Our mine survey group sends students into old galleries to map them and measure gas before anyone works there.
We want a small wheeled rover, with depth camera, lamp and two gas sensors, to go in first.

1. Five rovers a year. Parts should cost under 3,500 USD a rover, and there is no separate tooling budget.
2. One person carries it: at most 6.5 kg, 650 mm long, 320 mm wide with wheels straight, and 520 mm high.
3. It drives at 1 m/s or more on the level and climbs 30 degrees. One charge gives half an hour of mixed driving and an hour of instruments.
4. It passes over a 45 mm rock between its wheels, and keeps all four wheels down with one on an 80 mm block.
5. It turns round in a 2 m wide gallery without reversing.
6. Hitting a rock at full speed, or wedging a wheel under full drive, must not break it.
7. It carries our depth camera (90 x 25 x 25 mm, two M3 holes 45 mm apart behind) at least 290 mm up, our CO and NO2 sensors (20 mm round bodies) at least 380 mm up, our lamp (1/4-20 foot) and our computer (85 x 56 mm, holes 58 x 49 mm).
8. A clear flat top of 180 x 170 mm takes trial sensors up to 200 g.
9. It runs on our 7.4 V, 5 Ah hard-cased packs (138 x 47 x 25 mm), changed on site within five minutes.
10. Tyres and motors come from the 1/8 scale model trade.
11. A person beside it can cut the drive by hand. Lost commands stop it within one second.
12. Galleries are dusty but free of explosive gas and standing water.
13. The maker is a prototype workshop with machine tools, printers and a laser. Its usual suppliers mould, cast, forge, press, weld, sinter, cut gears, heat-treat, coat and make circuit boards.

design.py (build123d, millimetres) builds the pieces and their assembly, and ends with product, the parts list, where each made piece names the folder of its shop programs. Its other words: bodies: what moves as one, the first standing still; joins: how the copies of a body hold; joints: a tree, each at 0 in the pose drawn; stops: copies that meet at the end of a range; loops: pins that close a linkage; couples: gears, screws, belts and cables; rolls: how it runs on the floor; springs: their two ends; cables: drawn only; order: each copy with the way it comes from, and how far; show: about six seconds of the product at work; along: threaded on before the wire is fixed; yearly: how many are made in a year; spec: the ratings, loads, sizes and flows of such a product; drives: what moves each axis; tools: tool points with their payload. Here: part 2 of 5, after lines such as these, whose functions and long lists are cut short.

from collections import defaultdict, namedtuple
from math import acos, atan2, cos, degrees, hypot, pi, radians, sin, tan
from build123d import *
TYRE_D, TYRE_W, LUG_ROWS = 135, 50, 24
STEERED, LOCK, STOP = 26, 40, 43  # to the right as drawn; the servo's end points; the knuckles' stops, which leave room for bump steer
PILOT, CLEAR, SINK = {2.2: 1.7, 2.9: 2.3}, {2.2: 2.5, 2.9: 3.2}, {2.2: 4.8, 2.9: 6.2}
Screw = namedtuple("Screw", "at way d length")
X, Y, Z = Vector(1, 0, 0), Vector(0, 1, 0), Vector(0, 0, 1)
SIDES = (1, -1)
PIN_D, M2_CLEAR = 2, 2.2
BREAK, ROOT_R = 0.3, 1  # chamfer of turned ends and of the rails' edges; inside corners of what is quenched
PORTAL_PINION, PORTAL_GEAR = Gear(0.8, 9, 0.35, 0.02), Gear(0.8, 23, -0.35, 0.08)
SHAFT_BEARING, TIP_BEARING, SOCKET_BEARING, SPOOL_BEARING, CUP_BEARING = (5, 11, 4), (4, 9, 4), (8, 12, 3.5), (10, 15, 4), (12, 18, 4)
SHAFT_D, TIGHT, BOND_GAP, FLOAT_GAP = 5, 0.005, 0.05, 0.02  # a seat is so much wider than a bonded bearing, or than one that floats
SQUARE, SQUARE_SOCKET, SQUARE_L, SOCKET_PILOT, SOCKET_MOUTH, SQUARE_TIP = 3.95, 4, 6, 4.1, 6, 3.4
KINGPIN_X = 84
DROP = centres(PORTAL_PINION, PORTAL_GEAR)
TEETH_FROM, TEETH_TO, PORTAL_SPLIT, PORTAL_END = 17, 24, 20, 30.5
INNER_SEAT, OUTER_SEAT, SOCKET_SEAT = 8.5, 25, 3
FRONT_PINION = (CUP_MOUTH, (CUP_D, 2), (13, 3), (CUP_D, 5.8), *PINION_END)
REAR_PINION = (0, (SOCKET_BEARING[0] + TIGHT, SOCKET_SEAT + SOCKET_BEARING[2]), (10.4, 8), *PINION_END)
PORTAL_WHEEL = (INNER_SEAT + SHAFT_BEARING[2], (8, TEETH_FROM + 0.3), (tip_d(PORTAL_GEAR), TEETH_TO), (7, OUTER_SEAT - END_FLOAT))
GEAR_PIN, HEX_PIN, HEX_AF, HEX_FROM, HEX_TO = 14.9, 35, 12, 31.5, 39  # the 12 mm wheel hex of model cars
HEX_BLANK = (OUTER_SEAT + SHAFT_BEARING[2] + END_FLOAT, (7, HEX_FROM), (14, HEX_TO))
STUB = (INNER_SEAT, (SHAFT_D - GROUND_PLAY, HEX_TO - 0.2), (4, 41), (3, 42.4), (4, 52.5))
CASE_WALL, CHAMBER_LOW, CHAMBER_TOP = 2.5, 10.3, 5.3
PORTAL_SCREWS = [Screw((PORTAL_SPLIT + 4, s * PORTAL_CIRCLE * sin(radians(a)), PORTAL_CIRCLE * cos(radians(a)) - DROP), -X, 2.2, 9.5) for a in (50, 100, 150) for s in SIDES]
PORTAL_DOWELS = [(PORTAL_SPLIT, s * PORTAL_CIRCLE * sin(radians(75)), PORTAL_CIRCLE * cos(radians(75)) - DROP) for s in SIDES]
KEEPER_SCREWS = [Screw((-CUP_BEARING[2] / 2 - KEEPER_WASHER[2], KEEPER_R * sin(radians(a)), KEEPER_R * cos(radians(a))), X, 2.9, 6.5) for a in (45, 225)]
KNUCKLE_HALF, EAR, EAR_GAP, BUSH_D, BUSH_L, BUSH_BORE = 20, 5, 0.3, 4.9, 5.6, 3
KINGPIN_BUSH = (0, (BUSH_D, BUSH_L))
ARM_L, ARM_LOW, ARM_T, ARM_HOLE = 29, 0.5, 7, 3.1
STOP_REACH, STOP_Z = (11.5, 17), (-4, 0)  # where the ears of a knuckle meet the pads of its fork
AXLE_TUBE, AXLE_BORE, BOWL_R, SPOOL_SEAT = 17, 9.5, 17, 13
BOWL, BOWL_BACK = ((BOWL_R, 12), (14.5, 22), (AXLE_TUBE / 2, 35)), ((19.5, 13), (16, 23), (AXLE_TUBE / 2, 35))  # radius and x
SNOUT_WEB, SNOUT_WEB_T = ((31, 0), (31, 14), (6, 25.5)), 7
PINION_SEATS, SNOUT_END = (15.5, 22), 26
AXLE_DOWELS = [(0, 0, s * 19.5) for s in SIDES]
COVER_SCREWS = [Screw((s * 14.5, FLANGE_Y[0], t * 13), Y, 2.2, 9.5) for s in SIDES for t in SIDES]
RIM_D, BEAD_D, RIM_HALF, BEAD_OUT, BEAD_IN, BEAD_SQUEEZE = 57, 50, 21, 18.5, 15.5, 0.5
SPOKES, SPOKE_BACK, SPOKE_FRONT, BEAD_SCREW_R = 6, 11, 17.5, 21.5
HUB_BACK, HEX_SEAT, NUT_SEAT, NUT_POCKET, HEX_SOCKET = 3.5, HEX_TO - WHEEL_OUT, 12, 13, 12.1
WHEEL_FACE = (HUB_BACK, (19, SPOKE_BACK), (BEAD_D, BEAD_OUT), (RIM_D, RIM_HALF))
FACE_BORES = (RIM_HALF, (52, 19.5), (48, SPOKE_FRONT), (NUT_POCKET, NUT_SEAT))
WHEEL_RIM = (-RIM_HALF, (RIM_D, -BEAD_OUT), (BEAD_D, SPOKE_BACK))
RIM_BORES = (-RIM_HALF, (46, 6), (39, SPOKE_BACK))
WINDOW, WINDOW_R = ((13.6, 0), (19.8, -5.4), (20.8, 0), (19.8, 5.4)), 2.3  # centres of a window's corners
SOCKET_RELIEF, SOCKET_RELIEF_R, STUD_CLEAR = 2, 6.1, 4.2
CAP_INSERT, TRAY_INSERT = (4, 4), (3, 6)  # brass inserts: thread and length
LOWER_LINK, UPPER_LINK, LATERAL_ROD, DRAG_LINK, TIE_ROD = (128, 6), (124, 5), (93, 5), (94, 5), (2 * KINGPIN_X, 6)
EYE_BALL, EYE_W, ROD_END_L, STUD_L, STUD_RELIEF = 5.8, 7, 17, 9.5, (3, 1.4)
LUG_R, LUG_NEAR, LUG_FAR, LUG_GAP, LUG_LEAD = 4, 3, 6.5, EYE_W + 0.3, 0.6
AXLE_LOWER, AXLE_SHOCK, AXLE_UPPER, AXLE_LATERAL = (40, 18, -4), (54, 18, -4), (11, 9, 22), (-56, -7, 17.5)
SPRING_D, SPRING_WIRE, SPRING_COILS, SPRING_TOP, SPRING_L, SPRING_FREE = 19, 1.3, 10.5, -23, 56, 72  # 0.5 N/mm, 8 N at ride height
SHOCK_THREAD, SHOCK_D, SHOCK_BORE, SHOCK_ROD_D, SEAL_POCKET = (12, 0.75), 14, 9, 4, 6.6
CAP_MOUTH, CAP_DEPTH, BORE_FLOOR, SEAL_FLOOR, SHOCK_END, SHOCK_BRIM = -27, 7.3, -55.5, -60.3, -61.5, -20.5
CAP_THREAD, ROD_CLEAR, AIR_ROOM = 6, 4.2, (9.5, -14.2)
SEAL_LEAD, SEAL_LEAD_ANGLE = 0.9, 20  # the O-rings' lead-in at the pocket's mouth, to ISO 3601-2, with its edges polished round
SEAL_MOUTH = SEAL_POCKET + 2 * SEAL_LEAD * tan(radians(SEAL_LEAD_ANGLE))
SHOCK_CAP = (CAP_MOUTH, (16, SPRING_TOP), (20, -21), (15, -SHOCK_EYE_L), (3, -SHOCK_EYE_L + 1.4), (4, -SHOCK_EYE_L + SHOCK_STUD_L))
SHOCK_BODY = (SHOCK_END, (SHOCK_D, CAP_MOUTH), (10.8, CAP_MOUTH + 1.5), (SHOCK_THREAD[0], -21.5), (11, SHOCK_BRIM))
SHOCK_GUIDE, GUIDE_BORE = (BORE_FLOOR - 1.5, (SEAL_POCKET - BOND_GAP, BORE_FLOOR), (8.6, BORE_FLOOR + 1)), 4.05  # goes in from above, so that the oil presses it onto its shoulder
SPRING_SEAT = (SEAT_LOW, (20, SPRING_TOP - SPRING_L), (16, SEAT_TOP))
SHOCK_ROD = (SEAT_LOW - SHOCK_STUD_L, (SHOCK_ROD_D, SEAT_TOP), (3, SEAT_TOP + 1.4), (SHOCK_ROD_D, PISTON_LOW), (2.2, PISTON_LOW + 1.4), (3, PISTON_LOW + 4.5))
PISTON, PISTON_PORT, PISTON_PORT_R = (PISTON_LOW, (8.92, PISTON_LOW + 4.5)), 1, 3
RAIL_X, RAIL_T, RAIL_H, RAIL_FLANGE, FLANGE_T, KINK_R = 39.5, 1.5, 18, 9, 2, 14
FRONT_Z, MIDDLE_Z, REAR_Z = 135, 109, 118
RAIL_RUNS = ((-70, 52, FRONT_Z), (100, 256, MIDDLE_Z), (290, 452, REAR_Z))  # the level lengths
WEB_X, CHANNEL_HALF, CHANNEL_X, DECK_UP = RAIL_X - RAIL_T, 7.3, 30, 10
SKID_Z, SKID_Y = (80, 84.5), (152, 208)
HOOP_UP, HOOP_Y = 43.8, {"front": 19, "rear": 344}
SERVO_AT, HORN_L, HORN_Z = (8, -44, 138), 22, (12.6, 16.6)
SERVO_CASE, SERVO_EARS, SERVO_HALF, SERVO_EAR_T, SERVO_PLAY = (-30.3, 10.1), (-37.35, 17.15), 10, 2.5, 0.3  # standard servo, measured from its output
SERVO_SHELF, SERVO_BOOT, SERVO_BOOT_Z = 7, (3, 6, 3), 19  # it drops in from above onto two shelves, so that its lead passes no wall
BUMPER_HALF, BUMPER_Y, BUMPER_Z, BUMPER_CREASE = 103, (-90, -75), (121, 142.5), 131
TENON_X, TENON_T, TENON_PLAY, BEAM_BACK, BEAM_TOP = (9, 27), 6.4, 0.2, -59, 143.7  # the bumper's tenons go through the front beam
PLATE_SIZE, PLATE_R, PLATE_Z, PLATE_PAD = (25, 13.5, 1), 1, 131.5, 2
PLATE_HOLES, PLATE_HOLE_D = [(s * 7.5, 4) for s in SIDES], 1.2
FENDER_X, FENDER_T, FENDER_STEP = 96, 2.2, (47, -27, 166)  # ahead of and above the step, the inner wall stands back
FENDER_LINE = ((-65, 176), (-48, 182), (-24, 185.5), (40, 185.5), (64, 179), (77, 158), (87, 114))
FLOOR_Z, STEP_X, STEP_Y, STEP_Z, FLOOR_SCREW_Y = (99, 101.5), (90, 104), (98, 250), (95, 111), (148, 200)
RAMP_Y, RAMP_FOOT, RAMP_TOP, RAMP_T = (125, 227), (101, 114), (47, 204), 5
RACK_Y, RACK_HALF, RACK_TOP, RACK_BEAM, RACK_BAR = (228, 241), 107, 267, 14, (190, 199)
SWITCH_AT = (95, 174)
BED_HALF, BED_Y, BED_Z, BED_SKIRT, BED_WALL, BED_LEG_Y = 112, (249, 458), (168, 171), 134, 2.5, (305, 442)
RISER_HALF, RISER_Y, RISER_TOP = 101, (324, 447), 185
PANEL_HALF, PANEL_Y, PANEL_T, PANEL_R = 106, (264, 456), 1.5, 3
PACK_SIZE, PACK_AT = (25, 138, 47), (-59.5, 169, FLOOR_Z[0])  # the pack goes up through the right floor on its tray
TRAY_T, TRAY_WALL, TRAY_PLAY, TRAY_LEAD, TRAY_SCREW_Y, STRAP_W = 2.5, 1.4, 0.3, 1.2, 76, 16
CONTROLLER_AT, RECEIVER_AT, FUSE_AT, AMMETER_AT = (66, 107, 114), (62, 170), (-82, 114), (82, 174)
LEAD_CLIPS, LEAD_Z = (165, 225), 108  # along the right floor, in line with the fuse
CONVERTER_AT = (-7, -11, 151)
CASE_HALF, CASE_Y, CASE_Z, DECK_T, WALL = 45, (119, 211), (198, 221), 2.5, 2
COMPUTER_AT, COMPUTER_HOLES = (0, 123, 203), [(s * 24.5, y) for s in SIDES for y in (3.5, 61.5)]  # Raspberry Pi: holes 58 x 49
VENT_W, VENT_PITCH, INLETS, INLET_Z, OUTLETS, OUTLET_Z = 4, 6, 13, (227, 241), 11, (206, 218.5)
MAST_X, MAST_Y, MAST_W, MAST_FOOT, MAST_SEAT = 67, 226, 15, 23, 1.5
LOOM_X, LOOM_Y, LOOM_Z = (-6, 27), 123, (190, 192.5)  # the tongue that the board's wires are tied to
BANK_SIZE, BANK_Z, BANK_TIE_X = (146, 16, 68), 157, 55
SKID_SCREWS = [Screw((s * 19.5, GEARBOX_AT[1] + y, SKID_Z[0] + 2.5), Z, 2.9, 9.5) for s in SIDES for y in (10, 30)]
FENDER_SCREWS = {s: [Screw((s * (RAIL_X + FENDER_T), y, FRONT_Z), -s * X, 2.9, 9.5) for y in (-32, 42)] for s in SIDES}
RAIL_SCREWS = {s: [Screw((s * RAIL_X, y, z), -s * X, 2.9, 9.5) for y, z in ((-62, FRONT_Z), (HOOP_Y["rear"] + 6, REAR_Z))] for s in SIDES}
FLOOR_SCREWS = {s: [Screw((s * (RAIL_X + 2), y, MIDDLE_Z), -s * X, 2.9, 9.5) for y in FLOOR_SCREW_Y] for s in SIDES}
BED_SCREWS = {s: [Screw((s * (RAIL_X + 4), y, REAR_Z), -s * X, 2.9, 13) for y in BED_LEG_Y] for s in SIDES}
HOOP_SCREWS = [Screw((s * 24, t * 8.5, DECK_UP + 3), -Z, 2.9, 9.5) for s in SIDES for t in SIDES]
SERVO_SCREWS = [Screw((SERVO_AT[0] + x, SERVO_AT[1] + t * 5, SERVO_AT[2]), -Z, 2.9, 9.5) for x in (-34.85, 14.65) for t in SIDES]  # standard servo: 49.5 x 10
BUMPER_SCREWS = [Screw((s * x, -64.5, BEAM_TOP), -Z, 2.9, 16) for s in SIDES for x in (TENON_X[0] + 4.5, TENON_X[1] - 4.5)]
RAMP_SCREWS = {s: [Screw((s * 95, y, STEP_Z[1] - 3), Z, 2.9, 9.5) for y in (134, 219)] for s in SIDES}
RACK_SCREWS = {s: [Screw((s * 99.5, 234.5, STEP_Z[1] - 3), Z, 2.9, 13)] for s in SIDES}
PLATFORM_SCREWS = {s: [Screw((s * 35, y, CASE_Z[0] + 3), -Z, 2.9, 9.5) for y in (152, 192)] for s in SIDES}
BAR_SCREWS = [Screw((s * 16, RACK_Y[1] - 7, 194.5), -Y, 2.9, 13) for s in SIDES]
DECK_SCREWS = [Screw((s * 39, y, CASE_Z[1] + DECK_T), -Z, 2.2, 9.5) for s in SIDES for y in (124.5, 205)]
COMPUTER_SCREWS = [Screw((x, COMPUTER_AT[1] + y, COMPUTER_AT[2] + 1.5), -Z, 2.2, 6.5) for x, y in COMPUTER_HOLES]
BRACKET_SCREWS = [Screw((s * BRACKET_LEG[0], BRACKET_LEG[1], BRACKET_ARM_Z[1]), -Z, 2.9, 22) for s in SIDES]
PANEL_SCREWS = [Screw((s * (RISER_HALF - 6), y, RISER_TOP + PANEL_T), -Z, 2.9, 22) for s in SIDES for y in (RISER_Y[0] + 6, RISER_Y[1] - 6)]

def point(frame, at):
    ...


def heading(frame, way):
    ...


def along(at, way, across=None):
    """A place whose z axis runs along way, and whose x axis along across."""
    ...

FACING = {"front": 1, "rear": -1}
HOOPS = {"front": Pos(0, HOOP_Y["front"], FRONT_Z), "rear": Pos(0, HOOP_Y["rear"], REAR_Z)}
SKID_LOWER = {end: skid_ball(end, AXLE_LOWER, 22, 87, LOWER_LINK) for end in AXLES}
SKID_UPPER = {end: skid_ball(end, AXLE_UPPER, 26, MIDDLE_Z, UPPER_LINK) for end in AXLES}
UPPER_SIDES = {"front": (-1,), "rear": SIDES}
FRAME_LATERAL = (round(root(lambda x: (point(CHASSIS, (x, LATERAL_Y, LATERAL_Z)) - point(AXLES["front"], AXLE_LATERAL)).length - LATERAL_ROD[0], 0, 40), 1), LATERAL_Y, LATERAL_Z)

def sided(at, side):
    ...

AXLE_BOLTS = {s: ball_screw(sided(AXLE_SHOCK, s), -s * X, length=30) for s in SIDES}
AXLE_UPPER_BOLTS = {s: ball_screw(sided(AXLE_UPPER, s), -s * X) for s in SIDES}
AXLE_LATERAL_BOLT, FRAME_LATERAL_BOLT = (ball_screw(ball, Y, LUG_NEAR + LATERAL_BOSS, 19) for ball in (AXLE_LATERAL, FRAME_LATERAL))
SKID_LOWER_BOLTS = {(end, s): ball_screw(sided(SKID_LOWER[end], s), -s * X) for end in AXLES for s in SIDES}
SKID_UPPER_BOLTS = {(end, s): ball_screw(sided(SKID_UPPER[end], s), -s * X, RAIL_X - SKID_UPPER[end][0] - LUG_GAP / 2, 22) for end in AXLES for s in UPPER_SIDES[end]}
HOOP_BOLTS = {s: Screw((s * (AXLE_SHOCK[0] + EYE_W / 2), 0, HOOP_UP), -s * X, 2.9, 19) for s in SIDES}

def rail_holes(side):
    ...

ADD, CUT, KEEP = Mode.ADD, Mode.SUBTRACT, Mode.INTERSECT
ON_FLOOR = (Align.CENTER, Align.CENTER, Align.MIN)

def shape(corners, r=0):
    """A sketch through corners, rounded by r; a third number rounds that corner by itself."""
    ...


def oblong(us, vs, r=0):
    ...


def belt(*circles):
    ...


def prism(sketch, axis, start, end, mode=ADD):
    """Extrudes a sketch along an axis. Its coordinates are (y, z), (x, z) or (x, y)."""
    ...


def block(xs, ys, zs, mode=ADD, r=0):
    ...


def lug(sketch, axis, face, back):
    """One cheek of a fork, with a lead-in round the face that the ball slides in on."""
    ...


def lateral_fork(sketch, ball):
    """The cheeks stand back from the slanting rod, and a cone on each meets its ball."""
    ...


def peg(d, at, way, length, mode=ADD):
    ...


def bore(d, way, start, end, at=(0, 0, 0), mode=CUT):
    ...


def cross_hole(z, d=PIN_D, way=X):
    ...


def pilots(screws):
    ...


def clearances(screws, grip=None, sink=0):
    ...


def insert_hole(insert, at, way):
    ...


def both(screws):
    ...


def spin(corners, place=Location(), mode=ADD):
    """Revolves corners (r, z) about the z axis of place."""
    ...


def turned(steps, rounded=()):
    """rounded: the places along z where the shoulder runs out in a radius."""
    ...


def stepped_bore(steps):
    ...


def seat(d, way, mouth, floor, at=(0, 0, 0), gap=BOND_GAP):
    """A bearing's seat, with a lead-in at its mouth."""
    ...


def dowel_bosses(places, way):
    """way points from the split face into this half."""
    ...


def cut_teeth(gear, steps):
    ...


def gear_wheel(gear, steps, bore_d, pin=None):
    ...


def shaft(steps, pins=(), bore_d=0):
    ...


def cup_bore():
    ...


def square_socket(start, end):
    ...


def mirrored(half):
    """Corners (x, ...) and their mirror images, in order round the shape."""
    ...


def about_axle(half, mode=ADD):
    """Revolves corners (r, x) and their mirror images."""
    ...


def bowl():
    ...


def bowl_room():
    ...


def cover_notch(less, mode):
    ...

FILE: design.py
def axle_beam(end, tube_half):
    with BuildPart() as back:
        about_axle(BOWL_BACK)
        split(bisect_by=Plane.XZ, keep=Keep.BOTTOM)
    add(back.part)
    bowl()
    bore(AXLE_TUBE, X, -tube_half, tube_half, mode=ADD)
    bore(16, Y, 0, SNOUT_END, mode=ADD)
    prism(shape(mirrored(SNOUT_WEB)), "z", -SNOUT_WEB_T / 2, SNOUT_WEB_T / 2)
    lower, upper = belt((0, 0, AXLE_TUBE / 2 + 0.5), (*AXLE_LOWER[1:], LUG_R)), belt((6.5, 11, 6), (*AXLE_UPPER[1:], LUG_R))
    for s in SIDES:
        edges = [s * (ball[0] + t * LUG_GAP / 2) for ball in (AXLE_LOWER, AXLE_SHOCK) for t in (-1, 1)]
        between = (edges[1] + edges[2]) / 2
        for face, behind in zip(edges, (edges[0] - s * LUG_FAR, between, between, edges[3] + s * LUG_NEAR)):
            lug(lower, "x", face, behind)
    for s in UPPER_SIDES[end]:
        bore(11, X, -LUG_GAP / 2, LUG_GAP / 2, sided(AXLE_UPPER, s))  # room for the rod end
        lug(upper, "x", s * (AXLE_UPPER[0] - LUG_GAP / 2), 0)
        lug(upper, "x", s * (AXLE_UPPER[0] + LUG_GAP / 2), s * (AXLE_UPPER[0] + LUG_GAP / 2 + LUG_NEAR))
    cover_notch(0, CUT)
    dowel_bosses(AXLE_DOWELS, Y)
    bowl_room()
    bore(SHAFT_BEARING[1] + 0.4, Y, 0, PINION_SEATS[0])
    seat(SHAFT_BEARING[1], Y, PINION_SEATS[0], PINION_SEATS[0] + SHAFT_BEARING[2])
    seat(SHAFT_BEARING[1], Y, SNOUT_END, PINION_SEATS[1])
    bore(9.2, Y, 0, SNOUT_END)
    uppers = [AXLE_UPPER_BOLTS[s] for s in UPPER_SIDES[end]]
    pilots([*COVER_SCREWS, *AXLE_BOLTS.values(), *uppers])
    clearances(AXLE_BOLTS.values(), 22)
    clearances(uppers, 5, sink=10)


def make_front_axle():
    back, low, top, half = KINGPIN_X - 22, KNUCKLE_HALF + EAR_GAP, KNUCKLE_HALF + EAR_GAP + EAR, AXLE_TUBE / 2 + 0.2
    with BuildPart() as axle:
        axle_beam("front", back + 1)
        for s in SIDES:  # the forks that carry the knuckles
            prism(shape([(s * back, -9), (s * (back + 8), -top, 5), (s * (KINGPIN_X + 5), -top), (s * (KINGPIN_X + 5), -low), (s * (back + 13), -low, 3), (s * (back + 7.3), -9),
                         (s * (back + 7.3), 9), (s * (back + 13), low, 3), (s * (KINGPIN_X + 5), low), (s * (KINGPIN_X + 5), top), (s * (back + 8), top, 5), (s * back, 9)]), "y", -half, half)
            with BuildSketch() as waste:
                add(oblong((s * (back + 4), s * (KINGPIN_X + 6)), (-10, 10)))
                add(belt((s * (back + 3), 0, half + 0.1), (s * KINGPIN_X, 0, 4.6)), mode=CUT)
            prism(waste.sketch, "z", -top, top, CUT)
            bore(BUSH_D + 0.3, Z, -top, top, (s * KINGPIN_X, 0, 0))
            for t in SIDES:  # the steering stops
                inner, outer = (point(Pos(KINGPIN_X, 0, 0) * Rot(0, 0, STOP), (-CUP_BEARING[2] / 2, reach, 0)) for reach in STOP_REACH)
                prism(shape([(s * x, t * y) for x, y in ((back - 4, 5.5), (inner.X - 2, 5.5), (inner.X, inner.Y), (outer.X, outer.Y), (back + 4, outer.Y))]), "z", *STOP_Z)
        x, y, z = AXLE_LATERAL
        lateral_fork(shape([(x - LUG_R, 1), (x + 9, 1), (x + LUG_R, z + LUG_R, 3.5), (x - LUG_R, z + LUG_R, 3.5)]), AXLE_LATERAL)
        block((x - LUG_R, x + 7), (AXLE_LATERAL_BOLT.at[1], 0), (1, 8))
        bore(AXLE_BORE, X, -KINGPIN_X, KINGPIN_X)
        pilots([AXLE_LATERAL_BOLT])
        clearances([AXLE_LATERAL_BOLT], 6)
    return axle.part


def portal_outline(grow):
    return belt((0, -DROP, CHAMBER_LOW + grow), (0, 0, CHAMBER_TOP + grow))


def portal_half(start):
    """The inner half of a portal's case, with the stub axle's inner seat."""
    prism(belt((0, -DROP, 8.2), (0, 0, 8.6)), "x", start, TEETH_FROM - 3)
    prism(portal_outline(CASE_WALL), "x", TEETH_FROM - 3, PORTAL_SPLIT)
    for s in PORTAL_SCREWS:
        peg(5.2, (PORTAL_SPLIT, *s.at[1:]), -X, 8)
    dowel_bosses(PORTAL_DOWELS, -X)
    prism(portal_outline(0), "x", TEETH_FROM - 0.5, PORTAL_SPLIT, CUT)
    seat(SHAFT_BEARING[1], X, TEETH_FROM - 0.5, INNER_SEAT, (0, 0, -DROP))
    bore(8.6, X, INNER_SEAT - 0.5, INNER_SEAT, (0, 0, -DROP))
    pilots(PORTAL_SCREWS)


def make_rear_axle():
    with BuildPart() as portal:
        peg(AXLE_TUBE + 1.5, (-6, 0, 0), X, 13)
        prism(shape([(-16, -6), (7, -6), (7, -19)]), "y", -1.5, 1.5)
        portal_half(INNER_SEAT - 2)
        bore(SOCKET_BEARING[1] + 0.4, X, INNER_SEAT, PORTAL_SPLIT)
        seat(SOCKET_BEARING[1], X, INNER_SEAT, SOCKET_SEAT)
        bore(10.6, X, -0.5, SOCKET_SEAT)
    with BuildPart() as axle:
        axle_beam("rear", KINGPIN_X - 5)
        with Locations(Pos(KINGPIN_X, 0, 0), Pos(-KINGPIN_X, 0, 0) * Rot(0, 0, 180)):
            add(portal.part)
        bore(AXLE_BORE, X, -KINGPIN_X, KINGPIN_X)
    return axle.part


def knuckle(side):
    face = -CUP_BEARING[2] / 2
    with BuildPart() as case:
        bore(23, X, face, INNER_SEAT - 2, mode=ADD)
        for s in KEEPER_SCREWS:
            peg(6.4, (face, *s.at[1:]), X, INNER_SEAT - 2 - face)
        for s in SIDES:
            prism(belt((0, 0, 3.8), (3.8, 0, 3)), "z", s * 10.5, s * KNUCKLE_HALF)
        prism(belt((0, -ARM_L, 4.5), (2.2, -10, 5.2)), "z", ARM_LOW, ARM_LOW + ARM_T)
        reach = STOP_REACH[1]
        prism(shape([(face, -reach), (face + 3, -reach), (INNER_SEAT - 2, -10), (INNER_SEAT - 2, 10), (face + 3, reach), (face, reach)]), "z", STOP_Z[0], ARM_LOW + 1)  # the ears that meet the stops
        portal_half(INNER_SEAT - 2)
        seat(CUP_BEARING[1], X, face, -face)
        bore(CUP_BEARING[1] + 0.6, X, face - 3, face)
        bore(15.4, X, -face, 3.6)
        bore(13.6, X, 0, 6.4)
        bore(10.2, X, 0, TEETH_FROM)
        bore(ARM_HOLE, Z, -5, 10, (0, -ARM_L, 0))
        pilots(KEEPER_SCREWS + kingpin_screws())
        if side < 0:
            mirror(about=Plane.XZ, mode=Mode.REPLACE)
    return case.part


def kingpin_screws():
    return [Screw((0, 0, s * (KNUCKLE_HALF + BUSH_L)), -s * Z, 2.9, 13) for s in SIDES]


def make_left_knuckle():
    return knuckle(1)


def make_right_knuckle():
    return knuckle(-1)


def make_kingpin_bush():
    return shaft(KINGPIN_BUSH, bore_d=BUSH_BORE)


def make_portal_cover():
    with BuildPart() as cover:
        prism(portal_outline(CASE_WALL), "x", PORTAL_SPLIT, OUTER_SEAT + 1.5)
        prism(belt((0, -DROP, 7.8), (0, 0, 6.8)), "x", OUTER_SEAT, PORTAL_END)
        for s in PORTAL_SCREWS:
            peg(5.2, s.at, -X, s.at[0] - PORTAL_SPLIT)
        for turn in (75, 125, 180, 235, 285):  # ribs between the screws
            rib = Pos(0, 0, -DROP) * Rot(turn, 0, 0) * (Plane.XZ * shape([(OUTER_SEAT + 1, 7), (PORTAL_END, 7), (OUTER_SEAT + 1, 12.6)]))
            extrude(rib, 0.7, both=True)
        dowel_bosses(PORTAL_DOWELS, X)
        prism(portal_outline(0), "x", PORTAL_SPLIT, OUTER_SEAT - 0.5, CUT)
        seat(SHAFT_BEARING[1], X, OUTER_SEAT - 0.5, OUTER_SEAT + SHAFT_BEARING[2], (0, 0, -DROP))
        seat(TIP_BEARING[1], X, OUTER_SEAT - 0.5, OUTER_SEAT + TIP_BEARING[2])
        bore(8.4, X, OUTER_SEAT, PORTAL_END, (0, 0, -DROP))
        bore(7, X, OUTER_SEAT, PORTAL_END - 1)
        clearances(PORTAL_SCREWS, sink=4)
    return cover.part


def make_front_portal_pinion():
    with BuildPart() as pinion:
        turned(FRONT_PINION, (FRONT_PINION[3][1], TEETH_FROM))
        cut_teeth(PORTAL_PINION, FRONT_PINION)
        cup_bore()
    return pinion.part


def make_rear_portal_pinion():
    r = SOCKET_PILOT / 2
    with BuildPart() as pinion:
        turned(REAR_PINION, (REAR_PINION[2][1], TEETH_FROM))
        cut_teeth(PORTAL_PINION, REAR_PINION)
        spin([(0, 0), (r, 0), (r, SQUARE_L + 1), (0, SQUARE_L + 1 + r * tan(radians(31)))], mode=CUT)
        square_socket(0, SQUARE_L)
    return pinion.part


def make_portal_gear():
    return gear_wheel(PORTAL_GEAR, PORTAL_WHEEL, SHAFT_D, GEAR_PIN)


def make_stub_axle():
    return shaft(STUB, (GEAR_PIN, HEX_PIN))


def hexagon(flats):
    """With a flat toward +x."""
    with BuildSketch() as sketch:
        RegularPolygon(flats / 2, 6, major_radius=False, rotation=30)
    return sketch.sketch


def make_wheel_hex():
    with BuildPart() as drive:
        turned(HEX_BLANK)
        prism(hexagon(HEX_AF), "z", HEX_BLANK[0], HEX_TO, KEEP)
        bore(SHAFT_D, Z, HEX_BLANK[0], HEX_TO)
        cross_hole(HEX_PIN)
    return drive.part

# ---- beadlock wheels: six screws draw face and rim together, and these pinch the beads on the ring
def make_wheel_face():
    with BuildPart() as face:
        turned(WHEEL_FACE)
        stepped_bore(FACE_BORES)
        bore(STUD_CLEAR, Z, HUB_BACK, NUT_SEAT)
        prism(hexagon(HEX_SOCKET), "z", HUB_BACK, HEX_SEAT, CUT)
        with Locations((0, 0, HUB_BACK)), PolarLocations(SOCKET_RELIEF_R, 6, 30):
            Cylinder(SOCKET_RELIEF / 2, HEX_SEAT - HUB_BACK, align=ON_FLOOR, mode=CUT)  # corner reliefs
        with BuildSketch(Plane.XY.offset(SPOKE_BACK)):
            with PolarLocations(0, SPOKES, 180 / SPOKES):
                add(belt(*[(*centre, WINDOW_R) for centre in WINDOW]))
            with PolarLocations(BEAD_SCREW_R, SPOKES):
                Circle(M2_CLEAR / 2)
        extrude(amount=SPOKE_FRONT - SPOKE_BACK, mode=CUT)
    return face.part


def make_wheel_rim():
    with BuildPart() as rim:
        turned(WHEEL_RIM)
        stepped_bore(RIM_BORES)
        with Locations((0, 0, SPOKE_BACK)), PolarLocations(BEAD_SCREW_R, SPOKES):
            Hole(1, SPOKE_BACK - RIM_BORES[1][1])
    return rim.part


def make_bead_ring():
    return shaft((-BEAD_IN, (BEAD_D + 4, BEAD_IN)), bore_d=BEAD_D + 0.3)


def make_hub_cap():
    with BuildPart() as cap:
        turned((SPOKE_FRONT, (22, SPOKE_FRONT + 1.2), (13, 22.5), (11, 24.5)))
        with Locations((0, 0, SPOKE_FRONT + 1.2)), PolarLocations(9, SPOKES, 180 / SPOKES):
            Cylinder(1.4, 1.8, align=ON_FLOOR)  # wheel studs
        bore(8.5, Z, 24, 24.5)
        insert_hole(CAP_INSERT, (0, 0, SPOKE_FRONT), Z)  # it screws onto the stub axle's end
    return cap.part


def tyre_section(half, bead=()):
    """A section (r, z) that runs round through half and its mirror image, closed by the corners in bead."""
    with BuildSketch(Plane.XZ) as section:
        with BuildLine():
            Spline(*half, *[(r, -z) for r, z in half[-2::-1]])
            Polyline(half[0], *bead, *[(r, -z) for r, z in (*bead[::-1], half[0])])
        make_face()
    return section.sketch


def tyre_room():
    return tyre_section([(31, 18.5), (37, 20.4), (46, 20.8), (53, 18.5), (58.2, 13.6), (60.9, 6.5), (61.4, 0)], [(29, BEAD_IN - BEAD_SQUEEZE), (BEAD_D / 2 + 2, BEAD_IN - BEAD_SQUEEZE)])


def make_tyre():
    r, w = TYRE_D / 2, TYRE_W / 2
    with BuildPart() as row:
        for s in SIDES:
            shoulder = [(49.5, 20), (50.3, w - 0.6), (56, w), (61, w - 2.6), (r - 3.2, 18), (r - 1.2, 12.5), (58, 12.5)]
            revolve(Rot(0, 0, -3.7) * (Plane.XZ * shape([(a, s * b) for a, b in shoulder])), Axis.Z, 7.4)
            revolve(Rot(0, 0, s * 2.6 - 3.9) * (Plane.XZ * shape([(60, s * 1.4), (r, s * 1.4), (r, s * 5), (r - 0.8, s * 10.6), (60, s * 10.6)])), Axis.Z, 7.8)
            block((52, 56.8), (-1.7, 1.7), (s * (w - 1.3), s * (w + 1)), CUT)  # the pocket in each shoulder lug
            block((r - 4.8, r), (-5, 5), (s * 17, s * 18.2), CUT)  # sipes
            block((r - 1.5, r + 1), (s * 3 - 0.4, s * 3 + 0.4), (s * 4, s * 11), CUT)
    with BuildPart() as tyre:
        revolve(tyre_section([(RIM_D / 2 + 0.2, 20.6), (36, 22.6), (46, 23), (54, 20.6), (60, 15), (63, 7), (63.6, 0)], [(RIM_D / 2 + 0.2, BEAD_OUT), (BEAD_D / 2, BEAD_OUT)]), Axis.Z)
        bore(2 * 64.4, Z, -0.5, 0.5, mode=ADD)  # the mould's parting rib
        for s in SIDES:
            spin([(31, s * 20.5), (31.6, s * 22.3), (32.8, s * 22.6), (33.6, s * 21)])  # the rib that guards the rim
        with PolarLocations(0, LUG_ROWS):
            add(row.part)
        revolve(tyre_room(), Axis.Z, mode=CUT)
        bore(BEAD_D + 4.2, Z, BEAD_SQUEEZE - BEAD_IN, BEAD_IN - BEAD_SQUEEZE)  # the ring squeezes each bead 14%
        bore(BEAD_D, Z, -w, w)
    return tyre.part


def make_tyre_foam():
    with BuildPart() as foam:
        revolve(tyre_room(), Axis.Z)
        bore(BEAD_D + 12.4, Z, -TYRE_W, TYRE_W)
    return foam.part


# ---- links and shocks
def rod_steps(link):
    length, (relief_d, relief) = link[0] - 2 * ROD_END_L, STUD_RELIEF
    return (-STUD_L, (4, -relief), (relief_d, 0), (link[1], length), (relief_d, length + relief), (4, length + STUD_L))


def make_lower_link():
    return shaft(rod_steps(LOWER_LINK))


def make_upper_link():
    return shaft(rod_steps(UPPER_LINK))


def make_lateral_rod():
    return shaft(rod_steps(LATERAL_ROD))


def make_drag_link():
    return shaft(rod_steps(DRAG_LINK))


def make_tie_rod():
    return shaft(rod_steps(TIE_ROD))


def make_shock_cap():
    with BuildPart() as cap:
        turned(SHOCK_CAP)
        bore(SHOCK_THREAD[0], Z, CAP_MOUTH, CAP_MOUTH + CAP_THREAD)
        bore(SHOCK_THREAD[0] - SHOCK_THREAD[1], Z, CAP_MOUTH, CAP_MOUTH + CAP_DEPTH)
        bore(AIR_ROOM[0], Z, CAP_MOUTH, AIR_ROOM[1])
    return cap.part


def seal_lead(mode, gap=0):
    with Locations((0, 0, BORE_FLOOR - SEAL_LEAD)):
        Cone((SEAL_POCKET - gap) / 2, (SEAL_MOUTH - gap) / 2, SEAL_LEAD, align=ON_FLOOR, mode=mode)


def make_shock_body():
    with BuildPart() as body:
        turned(SHOCK_BODY)
        stepped_bore((SHOCK_END, (ROD_CLEAR, SEAL_FLOOR), (SEAL_POCKET, BORE_FLOOR), (SHOCK_BORE, SHOCK_BODY[-1][1])))
        seal_lead(CUT)
    return body.part


def make_shock_guide():
    with BuildPart() as guide:
        turned(SHOCK_GUIDE)
        seal_lead(ADD, BOND_GAP)  # the spigot fills the lead-in, and is bonded over its whole length
        bore(GUIDE_BORE, Z, SHOCK_GUIDE[0], SHOCK_GUIDE[-1][1])
    return guide.part


def make_shock_rod():
    return shaft(SHOCK_ROD)


def make_shock_piston():
    with BuildPart() as piston:
        turned(PISTON)
        with Locations((0, 0, PISTON[1][1])):
            Hole(1.5)
            with PolarLocations(PISTON_PORT_R, 2):
                Hole(PISTON_PORT / 2)
    return piston.part


def make_spring_seat():
    return shaft(SPRING_SEAT, bore_d=SHOCK_ROD_D)


def make_shock_spring():
    with BuildPart() as spring:
        Cylinder(SPRING_D / 2, SPRING_L, align=ON_FLOOR)
        bore(SPRING_D - 2 * SPRING_WIRE, Z, 0, SPRING_L)
    return spring.part


# ---- frame
def rail_edge(up, past=0):
    """Corners (y, z, radius) of the line that runs so far above the rail's middle, and so far past its ends."""
    middle = [(y, z) for *ys, z in RAIL_RUNS for y in ys]
    corners = []
    for a, (y, z), b in zip(middle, middle[1:], middle[2:]):
        before, after = atan2(z - a[1], y - a[0]), atan2(b[1] - z, b[0] - y)
        corners.append((y - up * tan((before + after) / 2), z + up, KINK_R - up if after > before else KINK_R + up))
    return [(middle[0][0] - past, middle[0][1] + up, 0), *corners, (middle[-1][0] + past, middle[-1][1] + up, 0)]


def rail(side):
    half = RAIL_H / 2
    with BuildPart() as channel:  # one unbroken channel, milled from plate; the edges inside the flanges are left sharp here
        prism(shape(rail_edge(-half) + rail_edge(half)[::-1]), "x", side * (RAIL_X - RAIL_FLANGE), side * RAIL_X)
        chamfer([edge for face in channel.faces().filter_by(Axis.X) for edge in face.edges()], BREAK)
        prism(shape(rail_edge(FLANGE_T - half, 1) + rail_edge(half - FLANGE_T, 1)[::-1]), "x", 0, side * WEB_X, CUT)
        for y, z in rail_holes(side):
            bore(CLEAR[2.9], X, -50, 50, (0, y, z))
    return channel.part


def make_left_rail():
    return rail(1)


def make_right_rail():
    return rail(-1)


def channel_fillers(ys, z, inner=CHANNEL_X):
    """The two bars of a crossmember that lie in the rails' channels."""
    half = RAIL_H / 2 - FLANGE_T - 0.2
    for s in SIDES:
        prism(shape([(s * inner, z - half), (s * WEB_X, z - half, 1.8), (s * WEB_X, z + half, 1.8), (s * inner, z + half)]), "y", *ys)


def moved(screws, frame):
    return [s._replace(at=point(frame, s.at), way=heading(frame, s.way)) for s in screws]


def tenon(side, play=0):
    return oblong((side * (TENON_X[0] - play), side * (TENON_X[1] + play)), (FRONT_Z - TENON_T / 2 - play, FRONT_Z + TENON_T / 2 + play), 1.5)


def make_front_crossmember():
    front, (sx, sy, sz), (x, y, z), top = RAIL_RUNS[0][0], SERVO_AT, FRAME_LATERAL, FRONT_Z + DECK_UP
    with BuildPart() as member:
        channel_fillers((front, 47), FRONT_Z)
        block((-CHANNEL_X, CHANNEL_X), (front, BEAM_BACK), (FRONT_Z - CHANNEL_HALF, BEAM_TOP))  # bumper beam
        block((-CHANNEL_X - 0.3, CHANNEL_X + 0.3), (BEAM_BACK, 34), (sz, top))
        shelf, window = sz - SERVO_EAR_T, [sy + s * (SERVO_HALF + SERVO_PLAY) for s in SIDES]
        for s, end in zip(SIDES, SERVO_CASE[::-1]):
            block((sx + end + s * SERVO_PLAY, s * CHANNEL_X), (BEAM_BACK, sy + SERVO_HALF + 5), (shelf - SERVO_SHELF, sz))
        block((-CHANNEL_X - 0.3, sx + SERVO_EARS[1] + 2 * SERVO_PLAY), window, (shelf, top), CUT)
        block((-17, 17), (8, 28), (sz, top), CUT, r=3)
        cx, cy, cz = CONVERTER_AT
        block((cx - 15, cx + 15), (cy - 15, cy + 15), (top, cz), r=2)
        block((cx - 12, cx + 12), (cy - 12, cy + 12), (sz, cz - 2.5), CUT, r=2)
        under = FRONT_Z - RAIL_H / 2 - 0.3
        lateral_fork(shape([(x - 17, sz), (CHANNEL_X + 0.3, sz), (CHANNEL_X + 0.3, under), (x + LUG_R, under), (x + LUG_R, z - LUG_R, 3.5), (x - LUG_R, z - LUG_R, 3.5), (x - 11, z + LUG_R)]), FRAME_LATERAL)
        for s in SIDES:
            prism(tenon(s, TENON_PLAY), "y", front, BEAM_BACK, CUT)
        pilots([*SERVO_SCREWS, *both(FENDER_SCREWS), *both(RAIL_SCREWS), *moved(HOOP_SCREWS, HOOPS["front"]), FRAME_LATERAL_BOLT])
        clearances([FRAME_LATERAL_BOLT], 6)
        clearances(BUMPER_SCREWS)
    return member.part


def make_skid():
    (front, rear), (low, top) = SKID_Y, SKID_Z
    with BuildPart() as skid:
        channel_fillers((122, 238), MIDDLE_Z, SKID_UPPER["rear"][0] + LUG_GAP / 2)
        wall = [(CHANNEL_X + 0.3, MIDDLE_Z), (CHANNEL_X + 0.3, low, 4), (-CHANNEL_X - 0.3, low, 4), (-CHANNEL_X - 0.3, MIDDLE_Z), (-27.3, MIDDLE_Z), (-27.3, top, 2), (27.3, top, 2), (27.3, MIDDLE_Z)]
        prism(shape(wall), "y", front, rear)
        for (end, s), bolt in SKID_LOWER_BOLTS.items():
            x, y, z = SKID_LOWER[end]
            cheek = belt((y, z, LUG_R), (y + FACING[end] * 11, low + 4.5, 4.5))
            lug(cheek, "x", s * (x + LUG_GAP / 2), s * (x + LUG_GAP / 2 + LUG_NEAR))
            lug(cheek, "x", s * (x - LUG_GAP / 2), s * (x - LUG_GAP / 2 - LUG_FAR))
        for (end, s), bolt in SKID_UPPER_BOLTS.items():
            x, y, z = SKID_UPPER[end]
            lug(belt((y, z, LUG_R), (y + FACING[end] * 9, z, 5)), "x", s * (x - LUG_GAP / 2), s * (x - LUG_GAP / 2 - LUG_FAR))
            block((s * (x - LUG_GAP / 2 - 2), s * (x + LUG_GAP / 2)), (y + FACING[end] * 6.5, y + FACING[end] * 12), (z - 4, z + 4))
        pilots([*SKID_LOWER_BOLTS.values(), *SKID_UPPER_BOLTS.values(), *both(FLOOR_SCREWS)])
        clearances(SKID_LOWER_BOLTS.values(), 5)
        clearances(SKID_UPPER_BOLTS.values(), 12)
        clearances(SKID_SCREWS, 2, sink=3)
    return skid.part


def make_rear_crossmember():
    top = REAR_Z + DECK_UP
    with BuildPart() as member:
        channel_fillers((297, 361), REAR_Z, CHANNEL_X - 2.5)
        block((-CHANNEL_X - 0.3, CHANNEL_X + 0.3), (297, 361), (top - 7, top))
        block((-18, 18), (305, 353), (top - 7, top), CUT, r=4)
        pilots([*both(RAIL_SCREWS), *both(BED_SCREWS), *moved(HOOP_SCREWS, HOOPS["rear"])])
    return member.part


def make_tail_crossmember():
    end = RAIL_RUNS[-1][1]
    with BuildPart() as member:
        channel_fillers((end - 18, end), REAR_Z)
        block((-CHANNEL_X, CHANNEL_X), (end - 8, end), (REAR_Z - CHANNEL_HALF, REAR_Z + CHANNEL_HALF))
        prism(belt((end, REAR_Z, 7), (end + 14, REAR_Z, 6)), "x", -3, 3)  # towing eye
        bore(6, X, -3, 3, (0, end + 14, REAR_Z))
        pilots(both(BED_SCREWS))
    return member.part


def make_shock_hoop():
    out, top = RAIL_X - 0.3, HOOP_UP + 4.5
    with BuildPart() as hoop:
        prism(shape([(-out, DECK_UP), (-out, top, 3), (out, top, 3), (out, DECK_UP), (29, DECK_UP), (29, top - 8, 6), (-29, top - 8, 6), (-29, DECK_UP)]), "y", -4.5, 4.5)
        for s in SIDES:
            block((s * 19.5, s * out), (-13, 13), (DECK_UP, DECK_UP + 3), r=3)
            prism(shape([(-13, DECK_UP + 3), (13, DECK_UP + 3), (4.5, top - 8), (-4.5, top - 8)]), "x", s * 32, s * 35)
            reach = AXLE_SHOCK[0] - EYE_W / 2 - out
            spin([(0, -1), (4.2, -1), (4.2, reach - 3), (2.8, reach), (0, reach)], along((s * out, 0, HOOP_UP), s * X))
        pilots(HOOP_BOLTS.values())
        clearances(HOOP_SCREWS)
    return hoop.part


# ---- bodywork
def make_bumper():
    (front, back), (low, top), w, beam = BUMPER_Y, BUMPER_Z, BUMPER_HALF, RAIL_RUNS[0][0]
    with BuildPart() as bumper:
        prism(shape([(front, BUMPER_CREASE), (front, top, 2.5), (back, top, 1), (back - 3, BUMPER_CREASE), (back - 8, low, 1), (front + 3, low, 2)]), "x", -w, w)
        prism(shape([(-w, top + 1), (w, top + 1), (w, BUMPER_CREASE, 8), (w - 3, low - 1, 3), (3 - w, low - 1, 3), (-w, BUMPER_CREASE, 8)]), "y", front - 1, back + 1, KEEP)
        block((-w, w), (front, back + 10), (low - 1, top + 1), KEEP, r=4)
        prism(shape(mirrored([(w - 8, front + 4, 0), (w - 8, back - 5, 0), (RAIL_X + 3, beam, 30)])), "z", low, top)  # the wings are solid, and deepen toward the rails
        chin = [shape([(front + 3, low + 1), (front + 6, low - drop), (beam, low - drop), (beam, low + 1)]) for drop in (3, -0.5)]
        loft([Plane.YZ.offset(x) * section for x, section in ((-42, chin[1]), (-33, chin[0]), (33, chin[0]), (42, chin[1]))], ruled=True)
        prism(shape([(-22, front + 4), (-22, front), (-16, front - PLATE_PAD), (16, front - PLATE_PAD), (22, front), (22, front + 4)]), "z", low + 2, top - 2.5)  # the plate's pad
        for s in SIDES:
            prism(oblong((s * 23, s * (w - 5)), (BUMPER_CREASE - 0.6, BUMPER_CREASE + 0.6)), "y", front - 0.7, front + 1)  # the rib along the crease
            block((s * (w - 4.8), s * (w - 4)), (front - 1, front + 0.6), (low, top), CUT)  # the seam of the end cap
            prism(shape([(front - 0.5, BUMPER_CREASE), (front + 2, low + 1.5), (front + 4, low + 1.5), (front + 4, BUMPER_CREASE)]), "x", s * 42, s * 43.5)  # the seam of the valance
            lug(tenon(s), "y", BEAM_BACK - TENON_PLAY, beam)
        pilots(BUMPER_SCREWS)
    return bumper.part


def make_number_plate():
    with BuildPart() as plate:
        with BuildSketch():
            RectangleRounded(*PLATE_SIZE[:2], PLATE_R)
            with Locations(*PLATE_HOLES):
                Circle(PLATE_HOLE_D / 2, mode=CUT)
        extrude(amount=PLATE_SIZE[2])
    return plate.part


def fender(side):
    t, wall, (step_x, step_y, step_z) = FENDER_T, RAIL_X, FENDER_STEP
    (nose_y, nose_z), *arch, (tail_y, tail_z) = FENDER_LINE
    with BuildPart() as room:
        inner = [(y - t * (y > 50), z - t, 18) for y, z in arch]
        prism(shape([(nose_y - 1, 100), (nose_y - 1, nose_z - t - 0.4), *inner, (tail_y - t, tail_z), (tail_y - t, 100)]), "x", wall, FENDER_X + 1)
        prism(shape([(62 + t, nose_y - 1), (FENDER_X + 2, nose_y - 1), (FENDER_X + 2, 100), (wall + t, 100), (wall + t, -41, 6), (52 + t, -54, 6)]), "z", 90, 200, KEEP)
        block((0, step_x + t), (nose_y - 1, step_y + t), (step_z - t, 200), CUT)
    with BuildPart() as guard:
        prism(shape([(nose_y, 146, 3), (nose_y, nose_z), *[(*c, 20) for c in arch], (tail_y, tail_z), (74, tail_z), (52, 128), (-40, 128), (-47, 146)]), "x", wall, FENDER_X)
        prism(shape([(61, nose_y), (FENDER_X, nose_y + 4, 5), (FENDER_X, 100), (wall, 100), (wall, -42, 8), (51.5, -55.5, 8)]), "z", 90, 200, KEEP)
        block((0, step_x), (nose_y - 1, step_y), (step_z, 200), CUT)
        ledge = shape([(62, nose_y + 0.5), (57.5, nose_y + 0.5), (wall - 1, -45, 6), (wall - 1, -36), (wall + 2, -36)])
        prism(ledge, "z", step_z - 2, step_z)  # ledge, sill, rib and boss on the nose
        prism(shape([(62, nose_y + 3), (55, nose_y + 3), (42, -48.5), (48, -48.5)]), "z", 146, 147.6)
        extrude(Plane((49, -52, 0), (-1, -1, 0), (-1, 1, 0)) * shape([(-1, 147), (3, 147), (1, step_z - 1), (-1, step_z - 1)]), 0.8, both=True)
        peg(3, (55, -57, step_z - 5), Vector(-1, -1, 0), 3)
        add(room.part, mode=CUT)
        prism(oblong((-27, -24), (146, 182)), "x", wall - 3, wall + 1)  # ribs on the engine bay's side
        prism(oblong((-38, 2), (163.5, 166)), "x", wall - 3, wall + 1)
        for at, way in (((wall, -14, 178), -X), ((wall + t, -12, 154), X)):
            spin([(0, 0), (2.2, 0), (2.2, 1.4, 1), (0.8, 1.4), (0.8, 0.6), (0, 0.6)], along(at, way))  # screw heads
        prism(belt((HOOP_Y["front"], FRONT_Z + HOOP_UP, 4.6), (HOOP_Y["front"], FRONT_Z + HOOP_UP - 2, 4.6)), "x", wall - 1, wall + t + 0.01, CUT)  # the hoop's boss comes through here
        prism(oblong((HOOP_Y["front"] - 13, HOOP_Y["front"] + 13), (120, 160), 6), "x", wall, wall + t + 0.01, CUT)  # room for the spring at full droop
        clearances(FENDER_SCREWS[1])
        if side < 0:
            mirror(about=Plane.YZ, mode=Mode.REPLACE)
    return guard.part


def make_left_fender():
    return fender(1)


def make_right_fender():
    return fender(-1)


def floor_board(side):
    (inner, outer), (front, rear), (low, top) = STEP_X, STEP_Y, STEP_Z
    with BuildPart() as board:
        prism(shape([(inner, low), (outer - 3, low, 2), (outer, low + 6, 3), (outer, top, 2.5), (inner, top)]), "y", front, rear)
        prism(shape([(front - 1, top + 1), (front - 1, low + 5), (front + 9, low - 1), (rear - 7, low - 1), (rear + 1, low + 6), (rear + 1, top + 1)]), "x", 0, outer + 1, KEEP)
        block((RAIL_X, inner + 1), (front - 7, rear - 8), FLOOR_Z, r=3)
        block((RAIL_X, RAIL_X + 3), (FLOOR_SCREW_Y[0] - 8, FLOOR_SCREW_Y[1] + 8), (FLOOR_Z[0], MIDDLE_Z + 7))
        for y in (*[y + t * 6 for y in FLOOR_SCREW_Y for t in SIDES], 112, 232):
            block((RAIL_X, inner + 1), (y - 1, y + 1), (low, FLOOR_Z[0]))  # ribs
        for a, b in ((108, 128), (154, 194), (206, 213)):
            block((inner + 2.5, outer - 4.5), (a, b), (low, top - 2.5), CUT)
        for y in FLOOR_SCREW_Y:
            block((inner - 1, outer + 1), (y - 3.6, y + 3.6), (MIDDLE_Z - 3.6, top), CUT)  # lets the driver in, then locates the ramp
        clearances(FLOOR_SCREWS[1], 3, sink=2)
        clearances(RAMP_SCREWS[1] + RACK_SCREWS[1], sink=15)
        if side > 0:
            x, y, z = CONTROLLER_AT
            block((x - 17, x + 17), (y - 15, y + 15), (FLOOR_Z[1], z), r=2)
            block((x - 14.5, x + 14.5), (y - 12.5, y + 12.5), (low, z - 2.5), CUT, r=2)
        else:
            x, y, z = sided(PACK_AT, -1)
            w, length = (size / 2 + TRAY_WALL + 2 * TRAY_PLAY for size in PACK_SIZE[:2])
            block((RAIL_X, x - w), (y - length - 10, y + length + 10), (low, MIDDLE_Z + 7))  # beams round the pack's hatch
            for s in SIDES:
                block((RAIL_X, inner + 1), (y + s * length, y + s * (length + 10)), (z, top))
                insert_hole(TRAY_INSERT, (x, y + s * TRAY_SCREW_Y, z), Z)
            block((x - w, x + w), (y - length, y + length), (low, top), CUT)
            wide = oblong((x - w - TRAY_LEAD, x + w + TRAY_LEAD), (y - length - TRAY_LEAD, y + length + TRAY_LEAD))
            prism(wide, "z", low, z, CUT)
            extrude(Plane.XY.offset(z) * wide, TRAY_LEAD, taper=45, mode=CUT)  # leads the tray in
            for _, pivot_y, pivot_z in SKID_UPPER.values():
                block((RAIL_X, RAIL_X + 3), (pivot_y - 3.5, pivot_y + 3.5), (pivot_z - 3.5, MIDDLE_Z + 7), CUT)  # passes the head of an upper link's screw
            clearances(FLOOR_SCREWS[1], 3, sink=4)
            for clip_y in LEAD_CLIPS:
                with BuildSketch() as clip:
                    add(oblong((-FUSE_AT[0] - 3.6, -FUSE_AT[0] + 3.6), (FLOOR_Z[0], LEAD_Z + 3.2), 1))
                    with Locations((-FUSE_AT[0], LEAD_Z)):
                        Circle(2, mode=CUT)
                        Rectangle(2.6, 4, align=(Align.CENTER, Align.MIN), mode=CUT)
                prism(clip.sketch, "y", clip_y - 2, clip_y + 2)
            mirror(about=Plane.YZ, mode=Mode.REPLACE)
    return board.part


def make_left_floor():
    return floor_board(1)


def make_right_floor():
    return floor_board(-1)


def make_pack_tray():
    w, length = (size / 2 + TRAY_PLAY for size in PACK_SIZE[:2])
    with BuildPart() as tray:
        block((-w - TRAY_WALL, w + TRAY_WALL), (-TRAY_SCREW_Y - 5, TRAY_SCREW_Y + 5), (-TRAY_T, 0), r=3)
        block((-w - TRAY_WALL, w + TRAY_WALL), (-length - TRAY_WALL, length + TRAY_WALL), (0, 10), r=2)
        chamfer(tray.edges().group_by(Axis.Z)[-1], TRAY_WALL / 2)
        block((-w, w), (-length, length), (0, 10), CUT, r=1)
        for s in SIDES:
            block((s * PACK_SIZE[0] / 2, s * (w + 2)), (-STRAP_W / 2 - 0.5, STRAP_W / 2 + 0.5), (-TRAY_T, 10), CUT)  # the strap lies here
            bore(3.4, Z, -TRAY_T, 0, (0, s * TRAY_SCREW_Y, 0))
    return tray.part


def ramp(side):
    (front, rear), (x0, z0), (x1, z1) = RAMP_Y, RAMP_FOOT, RAMP_TOP
    slope = Vector(x1 - x0, 0, z1 - z0).normalized()
    face, lean = Plane((x0, 0, z0), Y, Y.cross(slope)), slope.X / slope.Z
    under = lambda z: x0 + lean * (z - z0) - RAMP_T / slope.Z
    with BuildPart() as leg:
        prism(shape([(x0 + 0.5, STEP_Z[1]), (x0, z0), (x1, z1), (CASE_HALF + 0.3, z1), (CASE_HALF + 0.3, CASE_Z[0]), (29, CASE_Z[0]), (29, CASE_Z[0] - 7), (under(CASE_Z[0] - 7), CASE_Z[0] - 7, 3),
                     (STEP_X[0], z0 + (STEP_X[0] - under(z0)) / lean), (STEP_X[0], STEP_Z[1])]), "y", front, rear)
        with BuildSketch(face):
            add(oblong((144, 151), (14, 100), 1.5))
            add(oblong((208, 215), (15, 100), 1.5))
            add(shape([(177, 38), (182, 38), (182, 74), (176, 100), (167, 100), (177, 72)]))
            add(oblong((151, 182), (31, 35)))
            add(oblong((177, 183), (12, 31)))
        extrude(amount=-RAMP_T - 0.5, mode=CUT)
        with BuildSketch(face):
            add(oblong((154, 175), (36, 70), 1.5))
            add(oblong((184, 205), (36, 70), 1.5))
            add(oblong((front + 1, rear - 1), (0.5, 3), 1))  # the lip along its foot
        extrude(amount=1)
        hook = Plane(face.origin + Y * 168, slope, Y)
        extrude(hook * shape([(8, -1), (14, -1), (34, 9), (44, 9), (44, -1), (48, -1), (48, 13, 3), (33, 13, 3)]), 5, dir=Y)  # the cable hook
        for y in FLOOR_SCREW_Y:
            prism(shape([(STEP_X[0], STEP_Z[1] + 1), (STEP_X[0], MIDDLE_Z - 3.4), (STEP_X[1] + 0.2, MIDDLE_Z - 3.4), (STEP_X[1] + 0.2, 99), (STEP_X[1] + 2, 99), (STEP_X[1] + 2, STEP_Z[1] + 1, 3)]), "y", y - 3.4, y + 3.4)
        pilots(RAMP_SCREWS[1] + PLATFORM_SCREWS[1])
        if side < 0:
            mirror(about=Plane.YZ, mode=Mode.REPLACE)
    return leg.part


def make_left_ramp():
    return ramp(1)


def make_right_ramp():
    return ramp(-1)


def lattice(a0, a1, b0, b1, count, rib=1.6):
    """Triangular pockets between the chords a0-a1 and b0-b1, which leave a zigzag rib."""
    nodes = [Vector(*p) + (Vector(*q) - Vector(*p)) * (k / (count + 1)) for k in range(count + 2) for p, q in [((a0, a1), (b0, b1))[k % 2]]]
    pockets = []
    for corners in zip(nodes, nodes[1:], nodes[2:]):
        sides = [(corners[k - 1] - corners[k - 2]).length for k in range(3)]
        centre = sum((c * w for c, w in zip(corners, sides)), Vector()) / sum(sides)
        inside = (corners[1] - corners[0]).cross(corners[2] - corners[0]).length / sum(sides)
        pockets.append([tuple(centre + (c - centre) * (1 - rib / 2 / inside))[:2] for c in corners])
    return pockets

def make_rack():
    (front, rear), w, top, (bar_low, bar_top) = RACK_Y, RACK_HALF, RACK_TOP, RACK_BAR
    under = top - RACK_BEAM
    pockets = [*lattice((2, top - 2), (44, top - 2), (2, under + 1), (44, under + 1), 4), *lattice((54, under + 1), (w - 3, under + 1), (54, top - 3), (w - 3, top - 3), 5),
               *lattice((w - 5, under), (w - 1.5, 184), (85, under), (96, 184), 6), *lattice((w - 1.2, 164), (w - 1.2, 122), (97.2, 164), (97.2, 122), 5),
               *lattice((22, bar_top - 1), (92, bar_top - 1), (22, bar_low + 1), (92, bar_low + 1), 9, 1.2), *lattice((41, under - 2), (8, 214.5), (46, under - 3), (13, 214), 9, 1.2), [(75, under - 2), (84, under - 2), (84, under - 9.5)]]
    with BuildPart() as rack:
        with BuildSketch() as frame:
            for s in SIDES:
                post = [(0, top), (w, top, 3), (w, STEP_Z[1]), (95, STEP_Z[1]), (96, 184), (86, 238), (68, under), (0, under)]
                for corners in (post, [(41, under + 1), (50, under + 1), (0, bar_top - 1), (0, bar_top + 9)], [(0, bar_low), (97, bar_low), (97, bar_top), (0, bar_top)]):
                    add(shape([(s * c[0], *c[1:]) for c in corners]))
            with Locations(SWITCH_AT):
                Circle(10.5)
                Circle(8.1, mode=CUT)
        prism(frame.sketch, "y", front, rear)
        with BuildSketch() as cells:
            for s in SIDES:
                for corners in pockets:
                    add(shape([(s * x, z) for x, z in corners]))
        prism(cells.sketch, "y", front, front + 4, CUT)
        prism(cells.sketch, "y", rear - 4, rear, CUT)
        for s in SIDES:
            block((s * (MAST_X - MAST_FOOT / 2 - 0.2), s * (MAST_X + MAST_FOOT / 2 + 0.2)), RACK_Y, (top - MAST_SEAT, top), CUT)
            block((s * (MAST_X - 6), s * (MAST_X + 6)), RACK_Y, (under - 12, under), CUT)  # the masts' ties pass under the beam
        pilots(both(RACK_SCREWS) + BRACKET_SCREWS)
        clearances(BAR_SCREWS, sink=8)
    return rack.part


def make_bed():
    (front, rear), (low, top), w, t = BED_Y, BED_Z, BED_HALF, BED_WALL
    bank_w, bank_back = BANK_SIZE[0] / 2 + 0.3, RACK_Y[1] + BANK_SIZE[1] + 0.6
    skirt = [(front, BED_SKIRT), (front, 183), (front + 4, 183), (front + 13, top), (rear, top), (rear, BED_SKIRT, 2), (412, BED_SKIRT), (402, 163, 8), (320, 163, 6), (316, 147), (303, BED_SKIRT)]
    with BuildPart() as bed:
        block((1 - w, w - 1), (bank_back, rear), BED_Z)
        block((-w + 1, w - 1), (rear - t, rear), (BED_SKIRT + 6, low))
        for y in (295, 385):
            block((-w + 1, w - 1), (y - 1, y + 1), (low - 4, low))  # ribs under the deck
        for s in SIDES:
            prism(shape(skirt), "x", s * (w - t), s * w)
            prism(oblong((front + 14, rear - 1), (top - 4, top - 1)), "x", s * (w - 1), s * (w + 1.2))  # rub rail
            prism(oblong((front + 4, 313), (150, 165), 1), "x", s * (w - 1), s * (w + 0.8))  # locker door
            prism(oblong((430, rear - 2), (BED_SKIRT + 2, 163), 1.5), "x", s * (w - 1), s * (w + 1.5))  # tail lamp box
            for z in (148, 156):
                block((s * (w + 0.7), s * (w + 2)), (429, rear), (z - 0.5, z + 0.5), CUT)  # between its lenses
            block((s * 80, s * (w - 1)), (bank_back + 4, bank_back + 4 + t), (BED_SKIRT, low))  # locker front
            block((s * 84, s * (w - 1)), (426, 426 + t), (124, low))  # mud flap
            for y in BED_LEG_Y:
                prism(shape([(y - 6, REAR_Z - 6, 3), (y + 6, REAR_Z - 6, 3), (y + 13, low), (y - 13, low)]), "x", s * RAIL_X, s * (RAIL_X + 4))
                prism(shape([(s * (RAIL_X + 3), REAR_Z + 12), (s * (RAIL_X + 22), low), (s * (RAIL_X + 3), low)]), "y", y - 1.2, y + 1.2)
        block((-bank_w - t, bank_w + t), (RACK_Y[1] + 0.3, bank_back + t), (BANK_Z - t, top))  # the power bank's well
        block((-bank_w, bank_w), (RACK_Y[1], bank_back), (BANK_Z, top), CUT)
        for s in SIDES:
            block((s * (BANK_TIE_X - 3), s * (BANK_TIE_X + 3)), (RACK_Y[1], bank_back + 1.5), (BANK_Z - 1.5, top), CUT)
        for s in PANEL_SCREWS:
            peg(7, (*s.at[:2], top), -Z, 8)
        pilots(PANEL_SCREWS)
        clearances(both(BED_SCREWS))
    return bed.part


def make_riser():
    with BuildPart() as riser:
        block((-RISER_HALF, RISER_HALF), RISER_Y, (BED_Z[1], RISER_TOP), r=3)
        block((WALL - RISER_HALF, RISER_HALF - WALL), (RISER_Y[0] + WALL, RISER_Y[1] - WALL), (BED_Z[1], RISER_TOP), CUT, r=1)
        for s in PANEL_SCREWS:
            peg(9, (*s.at[:2], RISER_TOP), -Z, RISER_TOP - BED_Z[1])
        clearances(PANEL_SCREWS)
    return riser.part


def make_top_panel():
    with BuildPart() as panel:
        block((-PANEL_HALF, PANEL_HALF), PANEL_Y, (0, PANEL_T), r=PANEL_R)
        with Locations(*[(*s.at[:2], PANEL_T) for s in PANEL_SCREWS]):
            Hole(CLEAR[2.9] / 2)
    return panel.part


# ---- payload
def louvres(middle, count, zs):
    with BuildSketch() as slots:
        with Locations((middle, sum(zs) / 2)), GridLocations(VENT_PITCH, 1, count, 1):
            SlotOverall(zs[1] - zs[0], VENT_W, rotation=90)
    return slots.sketch


def make_platform():
    (front, rear), (low, top), w = CASE_Y, CASE_Z, CASE_HALF
    with BuildPart() as case:
        block((-w, w), CASE_Y, CASE_Z, r=3)
        block((WALL - w, w - WALL), (front + WALL, rear - WALL), (low + 3, top), CUT, r=1)
        block((-w, w), (rear - 4, RACK_Y[0]), (low, low + 3))
        block((-22, 22), (RACK_Y[0] - 9, RACK_Y[0]), (RACK_BAR[0], low))
        prism(shape([(LOOM_Y - 3, LOOM_Z[0]), (LOOM_Y + 6, LOOM_Z[0], 1), (LOOM_Y + 6, low), (LOOM_Y + 3, low), (LOOM_Y + 3, LOOM_Z[1]), (LOOM_Y - 3, LOOM_Z[1])]), "x", *LOOM_X)
        for s in DECK_SCREWS:
            peg(8.4, (*s.at[:2], low + 3), Z, top - low - 3)
        for s in COMPUTER_SCREWS:
            peg(5.6, (*s.at[:2], low + 3), Z, COMPUTER_AT[2] - low - 3)
        block((-28, 34), (rear - WALL - 1, rear), (COMPUTER_AT[2], top), CUT)  # the computer's sockets and its supply lead
        for k in range(6):
            block((-18 + 7 * k, -15 + 7 * k), (136, 176), (low, low + 3), CUT, r=1.4)  # vents
        prism(louvres(sum(CASE_Y) / 2, OUTLETS, OUTLET_Z), "x", -w, WALL - w, CUT)
        pilots(DECK_SCREWS + COMPUTER_SCREWS + BAR_SCREWS)
        clearances(both(PLATFORM_SCREWS))
    return case.part
